Subject: Liquid-cooled hashboard for our next ASIC miner

We build bitcoin miners for hosting halls that can no longer carry away the hot air. We need a liquid-cooled hashboard: the mining circuit board complete with its cooling, 1,500 a year, running day and night.

Each board carries eight of our chips, 35 mm square and 2 mm high with a flat 33 mm lid, each drawing 110 W at 0.8 V. They must stay under 80 °C. Each lid needs at least 80 N on it while running and never more than 200 N. The supply gives 12 V and up to 100 A. At least three quarters of the heat must go into the coolant. Case fans push 35 °C air along the board's long sides at 3 m/s; other power parts may reach 105 °C.

The coolant is inhibited 25% propylene glycol at 35 °C, 3 l/min a board, 3 bar working and 10 bar proof, nowhere faster than 1.5 m/s. Our hose is soft, 8 mm bore, with 9 mm wide clamps. Hose ends must sit at least 40 mm in front of the board's front edge, and stand a 70 N sideways pull.

The case grips a 263 mm wide, 3 mm thick board in grooves 3 mm deep. There is room for 510 mm of length with hose ends, and 70 mm of height. Beside one long edge the case is open for the first 190 mm, 30 mm deep. There two copper bars take M5 screws, 30 mm apart along the slide, centred 129 mm behind the front edge and 11.5 mm outside the long edge. Two M4 case screws sit 68 mm apart about the same centre. We can bend the bars to any height, but nobody must be able to cross them.

One person swaps a board from the front, with tools, so keep it under 6 kg.

We buy from the usual electronics-cooling trade: machining, casting, stamping, moulding, extrusion, welding and furnace work, plating, wire forming and board assembly. The circuit diagram and data pinout follow separately.

## Design

## Where 1,020 W goes

Eight chips give 8 × 110 = 880 W. Each needs 110 / 0.8 = 137.5 A, so its regulator must sit close by: one 160 A module a chip, losing 13 W. With 36 W allowed for copper, fuses and small converters, the board draws 880 + 104 + 36 = 1,020 W, or 85 A at 12 V.

If the chips go on water and the rest on air, 880 / 1,020 = 86% reaches the coolant. At 3 l/min it warms by about 4.5 K (50 g/s at 3.9 J/gK).

The mechanical cases are 10 bar in the water space, 80 to 200 N on each lid, and 70 N sideways on a hose end.

## Two rows, two plates

The chips stand in two rows of four, with the regulators outside them along the long edges, in the fans' stream.

| Choice | Taken | Alternative | Why it loses |
|---|---|---|---|
| Water blocks | One 350 x 80 mm plate a row | One block a chip | 16 hose joints on the blocks instead of 4 |
| Plates in the loop | Side by side, 1.5 l/min each | In series | 3 l/min in a 6 mm bore is 1.8 m/s, over the limit |
| Water path | Out and back, hoses at one end | Straight through | Hoses at the back, out of reach in a swap |
| Plate metal | Aluminium, 1.6 kg the pair | Copper | 5.2 kg the pair; the board passes 6 kg |
| Cover joint | Brazed to rim and ribs | Seal and screws at the rim | The cover spans 34 mm unsupported: 260 MPa at 10 bar |
| Clamp | 16 sprung screws a plate | Four at the corners | 100 N on each inner chip bows a 2 mm steel backplate over 10 mm |

## Water over every chip twice

Each plate has two lanes of four channels, 3 mm wide and 7.5 mm deep, with 1.2 mm ribs. The lanes reach 17.1 mm either side of the centre line and the chip pedestals 17 mm, so every chip lies under both lanes. What the outward lane gains in temperature along the row, the return lane balances, and all four chips see about the same mean.

Speed is 0.28 m/s in the channels and 0.88 m/s in the tubes. The inlet enters a header beside the channels, so nearly all of its jet breaks on a wall instead of feeding one channel.

The cover is 1.5 mm thick. Its widest free strip is 12 mm, over the headers: 1 MPa × 12² / (2 × 1.5²) = 32 MPa, against 170 MPa for 6061 aged after brazing.

## 100 N on each lid, whoever turns the screw

Four springs of 25 N stand round each chip. Shoulder screws stop on steel posts, which fixes the spring's length, so the force doesn't depend on torque. Short springs are compressed 2.2 mm and long ones 2.8 mm. The screws have 4 mm of thread, so the thread catches before the spring presses.

The inner heads sink into the plate; the four corner heads stand proud, on longer, softer springs. At 11.4 N/mm, a short spring keeps its chip above 80 N until the stack is 0.44 mm low. Its wire is hard-drawn, because 25 N puts about 480 MPa of shear in it and soft 304 would yield.

Screwed straight into the laminate, a 60 mm wide strip on a 65 mm span would sag about 0.2 mm under 100 N. A 2 mm steel backplate sags about 0.07 mm, so the posts are pressed into that, with 0.5 mm insulating film between it and the board.

Nylon rests, 0.2 mm below each plate's corners, stop it tipping off the chips. Two pilot pins on one side let it fit one way only.

## Air through the edge sinks

Each module has its own sink on two solder nuts, which set a 2.3 mm gap for a 3 mm silicone pad. The pad drops 14 K: 13 W × 2.3 mm / (3 W/mK × 720 mm²).

A row's slots measure 16 × 1.7 × 17.5 = 476 mm². At 3 m/s the air warms by about 31 K over four modules. Half the fin height would double that, and the last module would pass 105 °C: 35 + 62 + 14 = 111 °C before any drop in the fins. So the sinks are 45.7 mm high.

## Bars that can't be crossed

A 170 x 25 mm tab carries the terminals into the case's open space. The 12 V terminal is 15 mm high and ground 10 mm. Ground is the deeper in the case, and passes under the 12 V bar as the board slides in. Both are press-fit, rated 120 A. The M4 case screws take shock and hose pull off them.

## What each piece is made of

| Piece | A year | Material | Process | What it asks of the shape |
|---|---|---|---|---|
| Hashboard | 1,500 | FR4, 12 layers | Laminate, drill, plate, reflow | Low parts under the plates |
| Plate body | 3,000 | 6061 | Mill, drill, braze, age, skim pedestals | Channels as wide as a stock cutter; 3 mm or more of metal between spring wells and water |
| Plate cover | 3,000 | 6061 | Laser-cut, braze, age, skim | One thickness, flat |
| Hose tube | 6,000 | 6061 | Turn from drawn tube, braze, age | Barb inside the tube's diameter |
| Edge sink | 12,000 | 6063 | Extrude, saw, mill, drill, anodise | One section along the air |
| Gap pad | 12,000 | Filled silicone | Steel-rule die | Stock thickness |
| Backplate | 3,000 | Galvanised steel | Laser-cut | Holes no smaller than the thickness |
| Insulator | 3,000 | Flame-retardant polycarbonate film | Steel-rule die | Plain outline |
| Springs | 12,000 long, 36,000 short | Hard-drawn 304 stainless | Coil | Closed ends |

At 3,000 bodies a year milling needs no tooling, and sound bar suits the braze furnace; gas trapped in die castings can blister there. At 12,000 sinks an extrusion die pays.

Bought: chips, power modules, capacitors, terminals, solder nuts, posts, pilot pins, rests, screws and washers.

## Building it up

1. Braze cover and tubes to each body, age, skim and leak-test.
2. Press posts and pins into the backplates; stick the film on.
3. Reflow the board, press in the terminals, and clamp the solder nuts from below.
4. Stick pads to sinks and screw the sinks down.
5. Bring the backplates up from below and push on the rests.
6. Grease the chips and lower the plates over their pins.
7. Drop in the springs, then drive the inner screws, then the corner ones.

## Check against the brief

| Target | Verdict |
|---|---|
| Chips under 80 °C | To be tested; estimate 70 °C |
| 80 to 200 N a lid | 100 N nominal with the hoses free. Not shown in tolerance: a board 10% thin with springs 10% weak would leave about 78 N, so both tolerances must be set tighter before release. Missed while one hose lifts the plate by more than about 18 N (nearest chip) or pushes it down by more than about 33 N (farthest chip) |
| 100 A supply | Met: 85 A |
| Three quarters of heat to coolant | Met: 86% |
| Power parts under 105 °C | To be tested; estimate 90 °C on the last module |
| 1.5 m/s | Met: 0.88 m/s in the tubes |
| 10 bar proof | Cover 32 MPa against 170; each plate to be tested |
| Hose and clamp | Met: 8.2 mm neck, 10.5 mm long, for 8 mm bore and 9 mm clamp |
| Hose ends 40 mm forward | Met: 46 mm |
| 70 N sideways | Tube: 93 MPa at its spigot, against 170. The plate's wall below the socket is under 1 mm: to be tested |
| Grooves | Met: 263 mm wide, 3 mm thick, sinks 3.7 mm in from the edge, clear of the 3 mm grooves |
| 510 mm long, 70 mm high | Met: 456 and 59 mm |
| Open space by the bars | Met: tab 170 x 25 mm in 190 x 30 mm |
| Bar and case screws | Met: M5 at 30 mm, 4.3 mm holes at 68 mm, centred 129 mm behind the front edge and 11.5 mm outside the long one |
| Bars not crossed | Met: 5 mm step |
| Front swap | Hoses met, at the front. Bar and case screws lie 95 to 163 mm behind the front edge: a driver's reach is to be tested in the case |
| Under 6 kg | Met: 3.6 kg plus at most 1.6 kg of board |
| Running day and night | Not shown: capacitor life must be worked out, and whether the coolant's inhibitor suits aluminium must be asked |
| Data pinout | Open: the data connector isn't in the model yet, and must be added once the pinout arrives |

Weak spots, of which I accept only the third:

- The case must duct the air through the fins; whether yours does is still to be asked. Air that slips past them leaves the last modules hotter.
- A 70 N lift on a hose end cuts the nearest chip's force to about 23 N, and a push down raises it to about 177 N and leaves the farthest chip about 58 N. Both hoses of a plate pushed down together could pass 200 N. So before release the hose ends must move from the plates to a stiff mount on the board, with soft hose between, and the force left on the lids under 70 N must be checked. Until then the case must carry the hoses, they come off with the power off, and the board is carried by its plates. The model still has the hose ends on the plates.
- There are 32 clamp screws to drive, of two kinds.
- Current density in the short copper webs between vias may reach 11 A/mm², an estimate to be tested. Their heating must first be worked out from the layout, and copper added if they run too hot.

design.py (build123d, millimetres) builds the pieces and their assembly, and ends with product, the parts list, where each made piece names the folder of its shop programs. Its other words: bodies: what moves as one, the first standing still; joins: how the copies of a body hold; order: each copy with the way it comes from, and how far; part_of: the larger machine; yearly: how many are made in a year; spec: the ratings, loads, sizes and flows of such a product; tools: tool points with their payload.

FILE: design.py
"""Liquid-cooled hashboard: eight hashing chips under two brazed cold plates, eight air sinks on their regulators."""
from math import radians, tan

from build123d import *

# Hashboard
BOARD_L, BOARD_W, BOARD_R = 410, 263, 1
BOARD_T = 3  # twelve layers
TAB_L, TAB_W = 170, 25  # carries the power terminals
NICK_L, NICK_DEEP = 5, 1  # where the board was broken out of its panel
BOARD_HOLE, NUT_HOLE, EARTHED_HOLE = 5, 4.5, 4.3  # for the posts, the solder nuts, and the pilot pins and case screws

# Can capacitors at the 12 V inlet
CANS, CAN_PITCH, CAN_X, CAN_Y = 3, 11.3, -197, 119.8
CAN_D, CAN_H, CAN_EDGE, SEAT, SEAT_H, SEAT_CORNER = 8, 12, 0.5, 8.3, 1.5, 1.5

# Two press-fit terminals for the supply's copper bars. Ground is the lower: it passes under the 12 V bar as the board slides, and the bars can't be crossed
TERMINAL_X, TERMINAL_Y, TERMINAL_PITCH, TERMINAL_L, TERMINAL_W = -76, 143, 30, 14, 11
POWER_H, GROUND_H = 15, 10
BAR_SCREW, BAR_SCREW_DEEP = 5, 8.5  # ISO metric M5
LEG_W, LEG_L, LEG_HOLE, LEG_PITCH, LEG_COLUMNS, LEG_ROWS = 1.13, 3.5, 1.5, 2.54, 5, 4  # square legs, whose corners cut into the plating
FIXING_PITCH = 68  # the case's two M4 screws, which keep shock and hose pull off the terminals

# Chips and the four screws round each
CHIPS, CHIP_PITCH, ROW_Y = 4, 88, 52.5
SCREW_DX, SCREW_DY = 65, 60
CHIP, SUBSTRATE_H, CHIP_LID, CHIP_H = 35, 1.2, 33, 2

# Cold plate
PLATE_L, PLATE_W = 350, 80
BODY_T, COVER_T = 11, 1.5
PEDESTAL, PEDESTAL_H = 34, 1.2
SPRING_BORE = 7.5
SCREW_HOLE, SPRING_FLOOR = 4.8, 1
CHANNELS, CHANNEL_W, CHANNEL_H, RIB_T, DIVIDER_T = 4, 3, 7.5, 1.2, 3  # channels in each of two lanes, all over the chips
END_WALL, HEADER_L, HEADER_W, HEADER_R = 10, 12, 21.5, 3.5  # the inlet's jet breaks on the header's wall, beside the channels
SOCKET_D, SOCKET_L, SOCKET_MOUTH, DRILL_POINT = 9.1, 7, 9.5, 118  # takes the tube's spigot with a braze gap
PILOT_HOLE, PILOT_SLOT, PILOT_DEEP = 4.2, 5.5, 5  # a hole and a slot, so that the plate can grow

# Hose tube, for soft hose of 8 mm bore and a clamp 9 wide
TUBE_D, TUBE_OUT, TUBE_PITCH, TUBE_Z = 10, 76, 39, 5.5
NOSE_D, BARB_D, NECK_D = 7.2, 9.5, 8.2
BARB_L, BARB_LAND, RAMP_L, TIP_L = 4.5, 0.5, 1.5, 17
TUBE_BORE, SPIGOT_D, LEAD_IN = 6, 9, 0.3

# Edge sink
SINK_L, SINK_W, SINK_PITCH, SINK_X, SINK_Y = 85, 20.5, 90.5, 3, 107.3
FINS, FIN_T, FIN_PITCH, FLANGE_T = 16, 1, 2.7, 2.5
SPINE_Y, SPINE_T = 15, 3
NOTCH_L, NOTCH_W, NOTCH_R = 18, 12, 5
SINK_SCREW_DX, SINK_SCREW_Y, SINK_HOLE = 59, 5.2, 3.4

# Regulator under each sink
MODULE_L, MODULE_W, MODULE_H, MODULE_Y = 48, 15, 4.7, 12.4  # transistors and chokes of all phases in one surface-mount module
PAD_T, PAD_R = 3, 1  # squeezed by 0.7, more than pad, module and nut stray together
NUT_D, NUT_H, NUT_SPIGOT, NUT_SPIGOT_L = 6, 7, 4.3, 1.4
PAN_D, PAN_H, SINK_SCREW_L = 5.6, 2.4, 6  # ISO 7045 M3
NUT_SCREW_L, WASHER_D, WASHER_BORE, WASHER_T = 5, 7, 3.2, 0.5  # ISO 7045 and 7089: they clamp each nut and relieve its solder

# Clamp
BACK_L, BACK_W, BACK_T, BACK_R, FILM_T, FILM_LAP, FILM_HOLE = 344, 74, 2, 4, 0.5, 1, 5.5
POST_D, POST_L, POST_HOLE, POST_HEAD_D, POST_HEAD_H = 4.25, 8, 4.2, 6, 0.8  # press-in standoff M3
PILOT_D, PILOT_L, PILOT_TIP, PILOT_TAPER, PILOT_KNURL = 4, 12, 2, 2, 4.7  # both pins stand on one side, so that a plate fits one way only
REST_D, REST_BORE, REST_H = 8, 4.2, 3  # pushed onto the corner posts, 0.2 under the plate: it can't tip off the chips
THREAD_D, THREAD_L, SHOULDER_D = 3, 4, 4  # ISO metric M3
CORNER_HEAD_D, CORNER_HEAD_H, CROSS_L, CROSS_W, RECESS_DEEP = 8.5, 1.5, 3.6, 0.9, 1.2
INNER_HEAD_D, INNER_HEAD_H, KEY_AF = 6.5, 2, 2.5
LONG_SPRING = dict(wire=1.1, outer=7, active_coils=7, free_length=17.1, fitted_length=14.3)  # 25 N, from when the thread has started
SHORT_SPRING = dict(wire=0.9, outer=6.4, active_coils=3, free_length=8.5, fitted_length=6.3)  # 25 N

# Heights over the floor
BACK_Z = POST_HEAD_H
POST_TOP = BACK_Z + POST_L
BOARD_Z = BACK_Z + BACK_T + FILM_T
BOARD_TOP = BOARD_Z + BOARD_T
PLATE_Z = BOARD_TOP + CHIP_H + PEDESTAL_H
SPRING_Z = PLATE_Z + SPRING_FLOOR
SINK_Z = BOARD_TOP + NUT_H
SINK_H = FLANGE_T + FINS * FIN_PITCH

# Patterns
LANE_W = CHANNELS * CHANNEL_W + (CHANNELS - 1) * RIB_T
LANE_Y = (LANE_W + DIVIDER_T) / 2
WATER_L = PLATE_L - 2 * END_WALL
RIB_L = WATER_L - 2 * HEADER_L
HEADER_X, HEADER_Y = (WATER_L - HEADER_L) / 2, (HEADER_W + DIVIDER_T) / 2
SIDES = (1, -1)


def spread(count, pitch):
    return [(i - (count - 1) / 2) * pitch for i in range(count)]


CHIP_XS = spread(CHIPS, CHIP_PITCH)
SINK_XS = [SINK_X + x for x in spread(CHIPS, SINK_PITCH)]
SCREWS = [(x + dx, y) for x in CHIP_XS for dx in spread(2, SCREW_DX) for y in spread(2, SCREW_DY)]
CORNER_SCREWS, INNER_SCREWS = SCREWS[:2] + SCREWS[-2:], SCREWS[2:-2]
PILOTS = [(x, -SCREW_DY / 2) for x in (-CHIP_PITCH, CHIP_PITCH)]
POSTS, PINS, RESTS = ([(x, side * ROW_Y + y) for side in SIDES for x, y in points] for points in (SCREWS, PILOTS, CORNER_SCREWS))
NUTS = [(x + dx, side * (SINK_Y + SINK_SCREW_Y)) for side in SIDES for x in SINK_XS for dx in spread(2, SINK_SCREW_DX)]
TERMINALS, FIXINGS = ([(TERMINAL_X + dx, TERMINAL_Y) for dx in spread(2, pitch)] for pitch in (TERMINAL_PITCH, FIXING_PITCH))
LEGS = [(x, y) for x in spread(LEG_COLUMNS, LEG_PITCH) for y in spread(LEG_ROWS, LEG_PITCH)]
CAN_PLACES = [(CAN_X, CAN_Y + dy) for dy in spread(CANS, CAN_PITCH)]

UP = (Align.CENTER, Align.CENTER, Align.MIN)
DOWN = (Align.CENTER, Align.CENTER, Align.MAX)
FROM_EDGE = (Align.MIN, Align.MIN)


def board_outline():
    with BuildSketch() as outline:
        Rectangle(BOARD_L, BOARD_W)
        with Locations((-BOARD_L / 2, BOARD_W / 2)):
            Rectangle(TAB_L, TAB_W, align=FROM_EDGE)
        fillet(outline.vertices(), BOARD_R)
        with GridLocations(BOARD_L, 0, 2, 1):
            SlotOverall(NICK_L, 2 * NICK_DEEP, rotation=90, mode=Mode.SUBTRACT)
    return outline.sketch


def make_hashboard():
    with BuildPart() as board:
        extrude(board_outline(), BOARD_T)
        with Locations(*POSTS):
            Hole(BOARD_HOLE / 2)
        with Locations(*NUTS):
            Hole(NUT_HOLE / 2)
        with Locations(*TERMINALS), Locations(*LEGS):
            Hole(LEG_HOLE / 2)
        with Locations(*PINS, *FIXINGS):
            Hole(EARTHED_HOLE / 2)
    return board.part


def make_plate_body():
    with BuildPart() as body:
        Box(PLATE_L, PLATE_W, BODY_T, align=UP)
        with GridLocations(CHIP_PITCH, 0, CHIPS, 1):
            Box(PEDESTAL, PEDESTAL, PEDESTAL_H, align=DOWN)
        with BuildSketch(Plane.XY.offset(BODY_T)):  # out along one lane and back along the other
            with GridLocations(0, 2 * LANE_Y, 1, 2):
                RectangleRounded(WATER_L, LANE_W, HEADER_R)
                with GridLocations(0, CHANNEL_W + RIB_T, 1, CHANNELS - 1):
                    Rectangle(RIB_L, RIB_T, mode=Mode.SUBTRACT)
            with Locations((-HEADER_X, HEADER_Y), (-HEADER_X, -HEADER_Y)):
                RectangleRounded(HEADER_L, HEADER_W, HEADER_R)
            with Locations((HEADER_X, 0)):
                Rectangle(HEADER_L, 2 * LANE_Y)
        extrude(amount=-CHANNEL_H, mode=Mode.SUBTRACT)
        with Locations(*[(x, y, BODY_T) for x, y in SCREWS]):
            CounterBoreHole(SCREW_HOLE / 2, SPRING_BORE / 2, BODY_T - SPRING_FLOOR)
        with BuildSketch():
            with Locations(PILOTS[0]):
                Circle(PILOT_HOLE / 2)
            with Locations(PILOTS[1]):
                SlotOverall(PILOT_SLOT, PILOT_HOLE)
        extrude(amount=PILOT_DEEP, mode=Mode.SUBTRACT)
        with Locations(Plane((-PLATE_L / 2, 0, TUBE_Z), x_dir=(0, 1, 0), z_dir=(-1, 0, 0))):
            with GridLocations(TUBE_PITCH, 0, 2, 1):
                CounterSinkHole(SOCKET_D / 2, SOCKET_MOUTH / 2, SOCKET_L, 90)
                with Locations((0, 0, -SOCKET_L)):
                    CounterSinkHole(TUBE_BORE / 2, SOCKET_D / 2, END_WALL + HEADER_R - SOCKET_L, DRILL_POINT)
                with Locations((0, 0, -END_WALL - HEADER_R)):
                    Cone(0, TUBE_BORE / 2, TUBE_BORE / 2 / tan(radians(DRILL_POINT / 2)), align=DOWN, mode=Mode.SUBTRACT)
    return body.part


def make_plate_cover():
    with BuildPart() as cover:
        Box(PLATE_L, PLATE_W, COVER_T, align=UP)
        with Locations(*SCREWS):
            Hole(SPRING_BORE / 2)
    return cover.part


def tip_profile():
    """Radius and distance from the free end: nose, barb with a square back, and the neck that takes the hose clamp."""
    return [(NOSE_D / 2, 0), (BARB_D / 2, BARB_L), (BARB_D / 2, BARB_L + BARB_LAND),
            (NECK_D / 2, BARB_L + BARB_LAND), (NECK_D / 2, TIP_L - RAMP_L), (TUBE_D / 2, TIP_L)]


def make_hose_tube():
    with BuildPart() as tube:
        with BuildSketch(Plane.XZ):
            Polygon((TUBE_BORE / 2, -SOCKET_L), (SPIGOT_D / 2 - LEAD_IN, -SOCKET_L), (SPIGOT_D / 2, LEAD_IN - SOCKET_L), (SPIGOT_D / 2, 0), (TUBE_D / 2, 0),
                    *[(r, TUBE_OUT - s) for r, s in reversed(tip_profile())], (TUBE_BORE / 2, TUBE_OUT), align=None)
        revolve(axis=Axis.Z)
    return tube.part


def sink_section():
    """From the flange's inner lower edge, outward and up."""
    with BuildSketch() as section:
        Rectangle(SINK_W, FLANGE_T, align=FROM_EDGE)
        with Locations((SPINE_Y, 0)):
            Rectangle(SPINE_T, SINK_H, align=FROM_EDGE)
        with Locations(*[(0, SINK_H - FIN_T - i * FIN_PITCH) for i in range(FINS)]):
            Rectangle(SINK_W, FIN_T, align=FROM_EDGE)
    return section.sketch


def make_edge_sink():
    with BuildPart() as sink:
        with BuildSketch(Plane.YZ):
            add(sink_section())
        extrude(amount=SINK_L / 2, both=True)
        with BuildSketch(Plane.XY.offset(FLANGE_T)):  # the fins are cut back for the driver
            with GridLocations(SINK_L, 0, 2, 1):
                RectangleRounded(2 * NOTCH_L, 2 * NOTCH_W, NOTCH_R)
        extrude(amount=SINK_H, mode=Mode.SUBTRACT)
        with Locations((0, SINK_SCREW_Y)), GridLocations(SINK_SCREW_DX, 0, 2, 1):
            Hole(SINK_HOLE / 2)
    return sink.part


def make_gap_pad():
    with BuildPart() as pad:
        with BuildSketch():
            RectangleRounded(MODULE_L, MODULE_W, PAD_R)
        extrude(amount=-PAD_T)
    return pad.part


def clamp_sheet(lap, thickness, hole):
    with BuildPart() as sheet:
        with BuildSketch():
            RectangleRounded(BACK_L + 2 * lap, BACK_W + 2 * lap, BACK_R + lap)
            with Locations(*SCREWS, *PILOTS):
                Circle(hole / 2, mode=Mode.SUBTRACT)
        extrude(amount=thickness)
    return sheet.part


def make_backplate():
    return clamp_sheet(0, BACK_T, POST_HOLE)


def make_insulator():
    return clamp_sheet(FILM_LAP, FILM_T, FILM_HOLE)


def ring(outside, bore, height):
    with BuildPart() as tube:
        Cylinder(outside / 2, height, align=UP)
        Hole(bore / 2)
    return tube.part


def coil(wire, outer, fitted_length, **_):
    return ring(outer, outer - 2 * wire, fitted_length)


def make_long_spring():
    return coil(**LONG_SPRING)


def make_short_spring():
    return coil(**SHORT_SPRING)


def make_post():
    # Its knurl, 4.7 over the crests, bites into the backplate; drawn as a plain shank
    with BuildPart() as post:
        Cylinder(POST_D / 2, POST_L, align=UP)
        Cylinder(POST_HEAD_D / 2, POST_HEAD_H, align=DOWN)
        Hole(THREAD_D / 2)
    return post.part


def make_pilot_pin():
    with BuildPart() as pin:
        Cylinder(PILOT_D / 2, PILOT_L - PILOT_TAPER, align=UP)
        with BuildSketch():  # a knurl of twelve teeth, which bite into the backplate
            with PolarLocations(0, 3, angular_range=90):
                RegularPolygon(PILOT_KNURL / 2, 4)
        extrude(amount=BACK_T)
        Cylinder(POST_HEAD_D / 2, POST_HEAD_H, align=DOWN)
        with Locations((0, 0, PILOT_L)):
            Cone(PILOT_D / 2, PILOT_TIP / 2, PILOT_TAPER, align=DOWN)
    return pin.part


def make_plate_rest():
    return ring(REST_D, REST_BORE, REST_H)


def make_solder_nut():
    with BuildPart() as nut:
        Cylinder(NUT_D / 2, NUT_H, align=UP)
        Cylinder(NUT_SPIGOT / 2, NUT_SPIGOT_L, align=DOWN)
        Hole(THREAD_D / 2)
    return nut.part


def cross_recess():
    # A tapered Phillips recess, drawn with upright walls
    with BuildSketch() as cross:
        with PolarLocations(0, 2, angular_range=180):
            Rectangle(CROSS_L, CROSS_W)
    return cross.sketch


def hex_recess():
    with BuildSketch() as hexagon:
        RegularPolygon(KEY_AF / 2, 6, major_radius=False)
    return hexagon.sketch


def shoulder_length(spring):
    return SPRING_Z + spring["fitted_length"] - POST_TOP


def shoulder_screw(spring, head_d, head_h, recess):
    """The shoulder stops on the post at z = 0, which sets the spring's length."""
    neck = shoulder_length(spring)
    with BuildPart() as screw:
        Cylinder(THREAD_D / 2, THREAD_L, align=DOWN)
        Cylinder(SHOULDER_D / 2, neck, align=UP)
        with Locations((0, 0, neck)):
            Cylinder(head_d / 2, head_h, align=UP)
        fillet(screw.edges().sort_by(Axis.Z)[-1], head_h / 3)
        with BuildSketch(Plane.XY.offset(neck + head_h)):
            add(recess)
        extrude(amount=-RECESS_DEEP, mode=Mode.SUBTRACT)
    return screw.part


def make_corner_screw():
    return shoulder_screw(LONG_SPRING, CORNER_HEAD_D, CORNER_HEAD_H, cross_recess())


def make_inner_screw():
    return shoulder_screw(SHORT_SPRING, INNER_HEAD_D, INNER_HEAD_H, hex_recess())


def pan_screw(length):
    recess = cross_recess()
    with BuildPart() as screw:
        Cylinder(THREAD_D / 2, length, align=DOWN)
        Cylinder(PAN_D / 2, PAN_H, align=UP)
        fillet(screw.edges().sort_by(Axis.Z)[-1], PAN_H / 2)
        with BuildSketch(Plane.XY.offset(PAN_H)):
            add(recess)
        extrude(amount=-RECESS_DEEP, mode=Mode.SUBTRACT)
    return screw.part


def make_sink_screw():
    return pan_screw(SINK_SCREW_L)


def make_nut_screw():
    return pan_screw(NUT_SCREW_L)


def make_washer():
    return ring(WASHER_D, WASHER_BORE, WASHER_T)


def make_hashing_chip():
    with BuildPart() as chip:
        Box(CHIP, CHIP, SUBSTRATE_H, align=UP)
        Box(CHIP_LID, CHIP_LID, CHIP_H, align=UP)
    return chip.part


def make_power_module():
    with BuildPart() as module:
        Box(MODULE_L, MODULE_W, MODULE_H, align=UP)
    return module.part


def make_can_capacitor():
    with BuildPart() as can:
        Box(SEAT, SEAT, SEAT_H, align=UP)
        chamfer(can.edges().filter_by(Axis.Z).group_by(Axis.X)[-1], SEAT_CORNER)  # the plus side
        Cylinder(CAN_D / 2, CAN_H, align=UP)
        fillet(can.edges().sort_by(Axis.Z)[-1], CAN_EDGE)
    return can.part


def screw_terminal(height):
    with BuildPart() as terminal:
        Box(TERMINAL_L, TERMINAL_W, height, align=UP)
        with Locations(*LEGS):
            Box(LEG_W, LEG_W, LEG_L, align=DOWN)
        with Locations((0, 0, height)):
            Hole(BAR_SCREW / 2, BAR_SCREW_DEEP)
    return terminal.part


def make_power_terminal():
    return screw_terminal(POWER_H)


def make_ground_terminal():
    return screw_terminal(GROUND_H)


def in_rows(points, z, turn=(0, 0, 0)):
    """The same places in the far plate's row and in the near one's, at height z."""
    return [Location((x, side * ROW_Y + y, z), turn) for side in SIDES for x, y in points]


def on_sinks(y, z):
    return [Location((x, side * (SINK_Y + y), z), (0, 0, 90 - 90 * side)) for side in SIDES for x in SINK_XS]


if __name__ == "__main__":
    body, cover, tube = make_plate_body(), make_plate_cover(), make_hose_tube()
    backplate, post, insulator = make_backplate(), make_post(), make_insulator()
    chip, module, nut = make_hashing_chip(), make_power_module(), make_solder_nut()
    can, pilot, rest = make_can_capacitor(), make_pilot_pin(), make_plate_rest()
    sink, pad, sink_screw = make_edge_sink(), make_gap_pad(), make_sink_screw()
    washer, nut_screw = make_washer(), make_nut_screw()
    long_spring, short_spring = make_long_spring(), make_short_spring()
    corner_screw, inner_screw = make_corner_screw(), make_inner_screw()
    ports = [(-PLATE_L / 2, y) for y in spread(2, TUBE_PITCH)]
    assembly = Compound(children=[
        Location((0, 0, BOARD_Z)) * make_hashboard(),  # Hashboard-1
        *[place * backplate for place in in_rows([(0, 0)], BACK_Z)],  # Backplate
        *[place * post for place in in_rows(SCREWS, BACK_Z)],  # Post
        *[place * pilot for place in in_rows(PILOTS, BACK_Z)],  # Pilot pin
        *[place * rest for place in in_rows(CORNER_SCREWS, BOARD_TOP)],  # Plate rest
        *[place * insulator for place in in_rows([(0, 0)], BACK_Z + BACK_T)],  # Insulator
        *[place * chip for place in in_rows([(x, 0) for x in CHIP_XS], BOARD_TOP)],  # Hashing chip
        *[place * module for place in on_sinks(MODULE_Y, BOARD_TOP)],  # Power module
        *[Location((x, y, BOARD_TOP)) * can for x, y in CAN_PLACES],  # Can capacitor
        Location((*TERMINALS[0], BOARD_TOP)) * make_power_terminal(),  # Power terminal-1
        Location((*TERMINALS[1], BOARD_TOP)) * make_ground_terminal(),  # Ground terminal-1
        *[Location((x, y, BOARD_TOP)) * nut for x, y in NUTS],  # Solder nut
        *[Location((x, y, BOARD_Z - WASHER_T)) * washer for x, y in NUTS],  # Washer
        *[Location((x, y, BOARD_Z - WASHER_T), (180, 0, 0)) * nut_screw for x, y in NUTS],  # Nut screw
        *[place * pad for place in on_sinks(MODULE_Y, SINK_Z)],  # Gap pad
        *[place * sink for place in on_sinks(0, SINK_Z)],  # Edge sink
        *[Location((x, y, SINK_Z + FLANGE_T)) * sink_screw for x, y in NUTS],  # Sink screw
        *[place * body for place in in_rows([(0, 0)], PLATE_Z)],  # Cold plate body
        *[place * cover for place in in_rows([(0, 0)], PLATE_Z + BODY_T)],  # Cold plate cover
        *[place * tube for place in in_rows(ports, PLATE_Z + TUBE_Z, (0, -90, 0))],  # Hose tube
        *[place * long_spring for place in in_rows(CORNER_SCREWS, SPRING_Z)],  # Long spring
        *[place * short_spring for place in in_rows(INNER_SCREWS, SPRING_Z)],  # Short spring
        *[place * corner_screw for place in in_rows(CORNER_SCREWS, POST_TOP)],  # Corner screw
        *[place * inner_screw for place in in_rows(INNER_SCREWS, POST_TOP)],  # Inner screw
    ])

# Ratings
VOLTS, CORE_VOLTS, CHIP_WATTS = 12, 0.8, 110
MODULE_AMPS, MODULE_WATTS, COPPER_WATTS = 160, 13, 36  # the last allows for the board's planes, fuses and small converters
PLATE_LPM, WORKING_BAR = 1.5, 3


def copies(name, count, group=0):
    return [f"{name}-{group * count + i + 1}" for i in range(count)]


def from_above(names, travel=30):
    return {"put": names, "from": [0, 0, 1], "travel": travel}

def from_below(names, travel=15):
    return {"put": names, "from": [0, 0, -1], "travel": travel}


def thread(male, start, end, d=THREAD_D, pitch=0.5):
    return [{"male": male, "d": d, "pitch": pitch, "from": [0, 0, start], "to": [0, 0, end]}]

ROWS, SINKS = range(len(SIDES)), len(SIDES) * CHIPS
SOLDERED = [*copies("Hashing chip", SINKS), *copies("Power module", SINKS), *copies("Can capacitor", CANS), *copies("Solder nut", len(NUTS))]
POLES = ["Power terminal-1", "Ground terminal-1"]
AIR_WATTS = SINKS * MODULE_WATTS + COPPER_WATTS
BOARD_WATTS = SINKS * CHIP_WATTS + AIR_WATTS
MOUTH_X, MOUTH_Z = 1 - PLATE_L / 2 - TUBE_OUT, PLATE_Z + TUBE_Z

product = {
    "name": "Liquid-cooled hashboard with two cold plates",
    "yearly": 1500,
    "part_of": "ASIC miner",
    "pieces": {
        "Hashboard": {"folder": "hashboard", "material": "FR4", "finish": "green"},
        # Body, cover and tubes are aged from the braze's heat, and stay under full T6: 170 MPa
        "Cold plate body": {"folder": "plate_body", "material": "aluminium 6061-T6", "finish": "aluminium"},
        "Cold plate cover": {"folder": "plate_cover", "material": "aluminium 6061-T6", "finish": "aluminium"},
        "Hose tube": {"folder": "hose_tube", "material": "aluminium 6061-T6", "finish": "aluminium"},
        "Edge sink": {"folder": "edge_sink", "material": "aluminium 6063-T6", "finish": "aluminium"},
        "Gap pad": {"folder": "gap_pad", "material": "silicone", "finish": "pink rubber"},  # ceramic-filled, 3 W/mK
        "Backplate": {"folder": "backplate", "material": "galvanised steel DX51D", "finish": "zinc steel"},
        "Insulator": {"folder": "insulator", "material": "PC V0", "finish": "black plastic"},
        # Both springs are coiled from hard-drawn wire: soft 304 would yield
        "Long spring": {"folder": "long_spring", "material": "stainless steel 304", "finish": "stainless steel"},
        "Short spring": {"folder": "short_spring", "material": "stainless steel 304", "finish": "stainless steel"},
        "Post": {"bought": f"headed press-in standoff M3 x {POST_L}, knurled", "material": "free-cutting steel 11SMnPb30", "finish": "zinc steel",
                 "grams": 0.5, "threads": thread(False, POST_L, -POST_HEAD_H)},
        "Pilot pin": {"bought": f"headed press-in pilot pin {PILOT_D} x {PILOT_L}, knurled, tapered tip", "material": "free-cutting steel 11SMnPb30",
                      "finish": "zinc steel", "grams": 1.3},
        "Plate rest": {"bought": f"nylon spacer {REST_D} x {REST_BORE} x {REST_H}", "material": "PA6 V0", "finish": "black plastic", "grams": 0.1},
        # All screws go in with a removable thread locker
        "Sink screw": {"bought": f"ISO7045 M3x{SINK_SCREW_L}"},
        "Nut screw": {"bought": f"ISO7045 M3x{NUT_SCREW_L}"},
        "Washer": {"bought": "ISO7089 M3"},
        "Corner screw": {"bought": f"heat sink shoulder screw M3, shoulder {SHOULDER_D} x {shoulder_length(LONG_SPRING):g}, cross recess",
                         "material": "stainless steel 304", "finish": "stainless steel", "grams": 2.5, "threads": thread(True, 0, -THREAD_L)},
        "Inner screw": {"bought": f"low-head socket shoulder screw M3, shoulder {SHOULDER_D} x {shoulder_length(SHORT_SPRING):g}",
                        "material": "alloy steel 42CrMo4", "finish": "blackened steel", "grams": 1.5, "threads": thread(True, 0, -THREAD_L)},
        "Solder nut": {"bought": f"surface-mount spacer M3 x {NUT_H}, tinned steel", "material": "mild steel S235", "finish": "tin",
                       "grams": 1.2, "threads": thread(False, NUT_H, -NUT_SPIGOT_L)},
        "Hashing chip": {"bought": f"hashing chip, lidded LGA {CHIP} x {CHIP}, {CORE_VOLTS} V {CHIP_WATTS} W", "finish": "nickel", "grams": 10},
        "Power module": {"bought": f"step-down power module, LGA, remote sense, {VOLTS} V to {CORE_VOLTS} V {MODULE_AMPS} A, loss {MODULE_WATTS} W",
                         "finish": "black plastic", "grams": 20},
        "Can capacitor": {"bought": f"polymer capacitor 470 uF 16 V, surface mount {CAN_D} x {CAN_H}", "finish": "aluminium", "grams": 1},
        **{name: {"bought": f"press-fit screw terminal M5, {high} high, 120 A, tinned brass", "material": "brass C360", "finish": "tin", "grams": grams,
                  "threads": thread(False, high, high - BAR_SCREW_DEEP, BAR_SCREW, 0.8)}
           for name, high, grams in (("Power terminal", POWER_H, 19), ("Ground terminal", GROUND_H, 13))},
    },
    "bodies": {"board": []},
    "joins": [
        # Foil under the cover and a ring of filler at each tube aren't drawn
        *[[name, f"Cold plate body-{row + 1}", "braze"] for row in ROWS for name in copies("Cold plate cover", 1, row) + copies("Hose tube", 2, row)],
        *[[name, f"Backplate-{row + 1}", "press"] for row in ROWS for name in copies("Post", len(SCREWS), row) + copies("Pilot pin", len(PILOTS), row)],
        *[[rest, f"Post-{POSTS.index((x, y)) + 1}", "press"] for rest, (x, y) in zip(copies("Plate rest", len(RESTS)), RESTS)],
        *[[f"Insulator-{row + 1}", f"Backplate-{row + 1}", "glue"] for row in ROWS],  # self-adhesive film
        *[[name, "Hashboard-1", "solder"] for name in SOLDERED],
        *[[name, "Hashboard-1", "press"] for name in POLES],
        *[[pad, sink, "glue"] for pad, sink in zip(copies("Gap pad", SINKS), copies("Edge sink", SINKS))],  # by the pad's own tack
    ],
    "order": [
        *[{"group": f"cold plate {row + 1}", "steps": [
            {"put": copies("Cold plate body", 1, row)},
            from_above(copies("Cold plate cover", 1, row)),
            {"put": copies("Hose tube", 2, row), "from": [-1, 0, 0], "travel": 20}]} for row in ROWS],
        *[{"group": f"backplate {row + 1}", "steps": [
            {"put": copies("Backplate", 1, row)},
            from_below(copies("Post", len(SCREWS), row) + copies("Pilot pin", len(PILOTS), row)),
            from_above(copies("Insulator", 1, row))]} for row in ROWS],
        *[{"group": f"sink {n + 1}", "steps": [{"put": copies("Edge sink", 1, n)}, from_below(copies("Gap pad", 1, n))]} for n in range(SINKS)],
        {"put": ["Hashboard-1"]},
        from_above(SOLDERED),
        from_above(POLES),
        from_below(copies("Washer", len(NUTS))),
        from_below(copies("Nut screw", len(NUTS))),
        *[from_above([f"@sink {n + 1}"]) for n in range(SINKS)],
        from_above(copies("Sink screw", len(NUTS)), 60),
        *[from_below([f"@backplate {row + 1}"]) for row in ROWS],
        from_above(copies("Plate rest", len(RESTS))),
        *[from_above([f"@cold plate {row + 1}"], 60) for row in ROWS],  # onto greased chips; the film isn't drawn
        from_above(copies("Long spring", 2 * len(CORNER_SCREWS)) + copies("Short spring", 2 * len(INNER_SCREWS)), 60),
        from_above(copies("Inner screw", 2 * len(INNER_SCREWS)), 60),
        from_above(copies("Corner screw", 2 * len(CORNER_SCREWS)), 60),
    ],
    "spec": {
        "volts": VOLTS, "watts": BOARD_WATTS,
        "mates": [[name, "M5"] for name in POLES],
        "amps": dict.fromkeys(POLES, round(BOARD_WATTS / VOLTS)),
        "swap": {"pull": [-1, 0, 0], "grip": "Cold plate body-2", "tools": True},
        "air": {"in": [1, 0, 0], "watts": AIR_WATTS, "rise": 15, "m_s": 3},
        "loop": {"of": "PG25", "lpm": len(SIDES) * PLATE_LPM, "bar": WORKING_BAR, "inlet": 35},
        "flows": [{"of": "PG25", "bar": WORKING_BAR, "lpm": PLATE_LPM, "bore": 4,
                   "in": [MOUTH_X, side * ROW_Y - TUBE_PITCH / 2, MOUTH_Z],
                   "out": [MOUTH_X, side * ROW_Y + TUBE_PITCH / 2, MOUTH_Z]} for side in SIDES],
        "loads": [{"in": f"Cold plate body-{row + 1}", "bar": 10} for row in ROWS],
    },
}
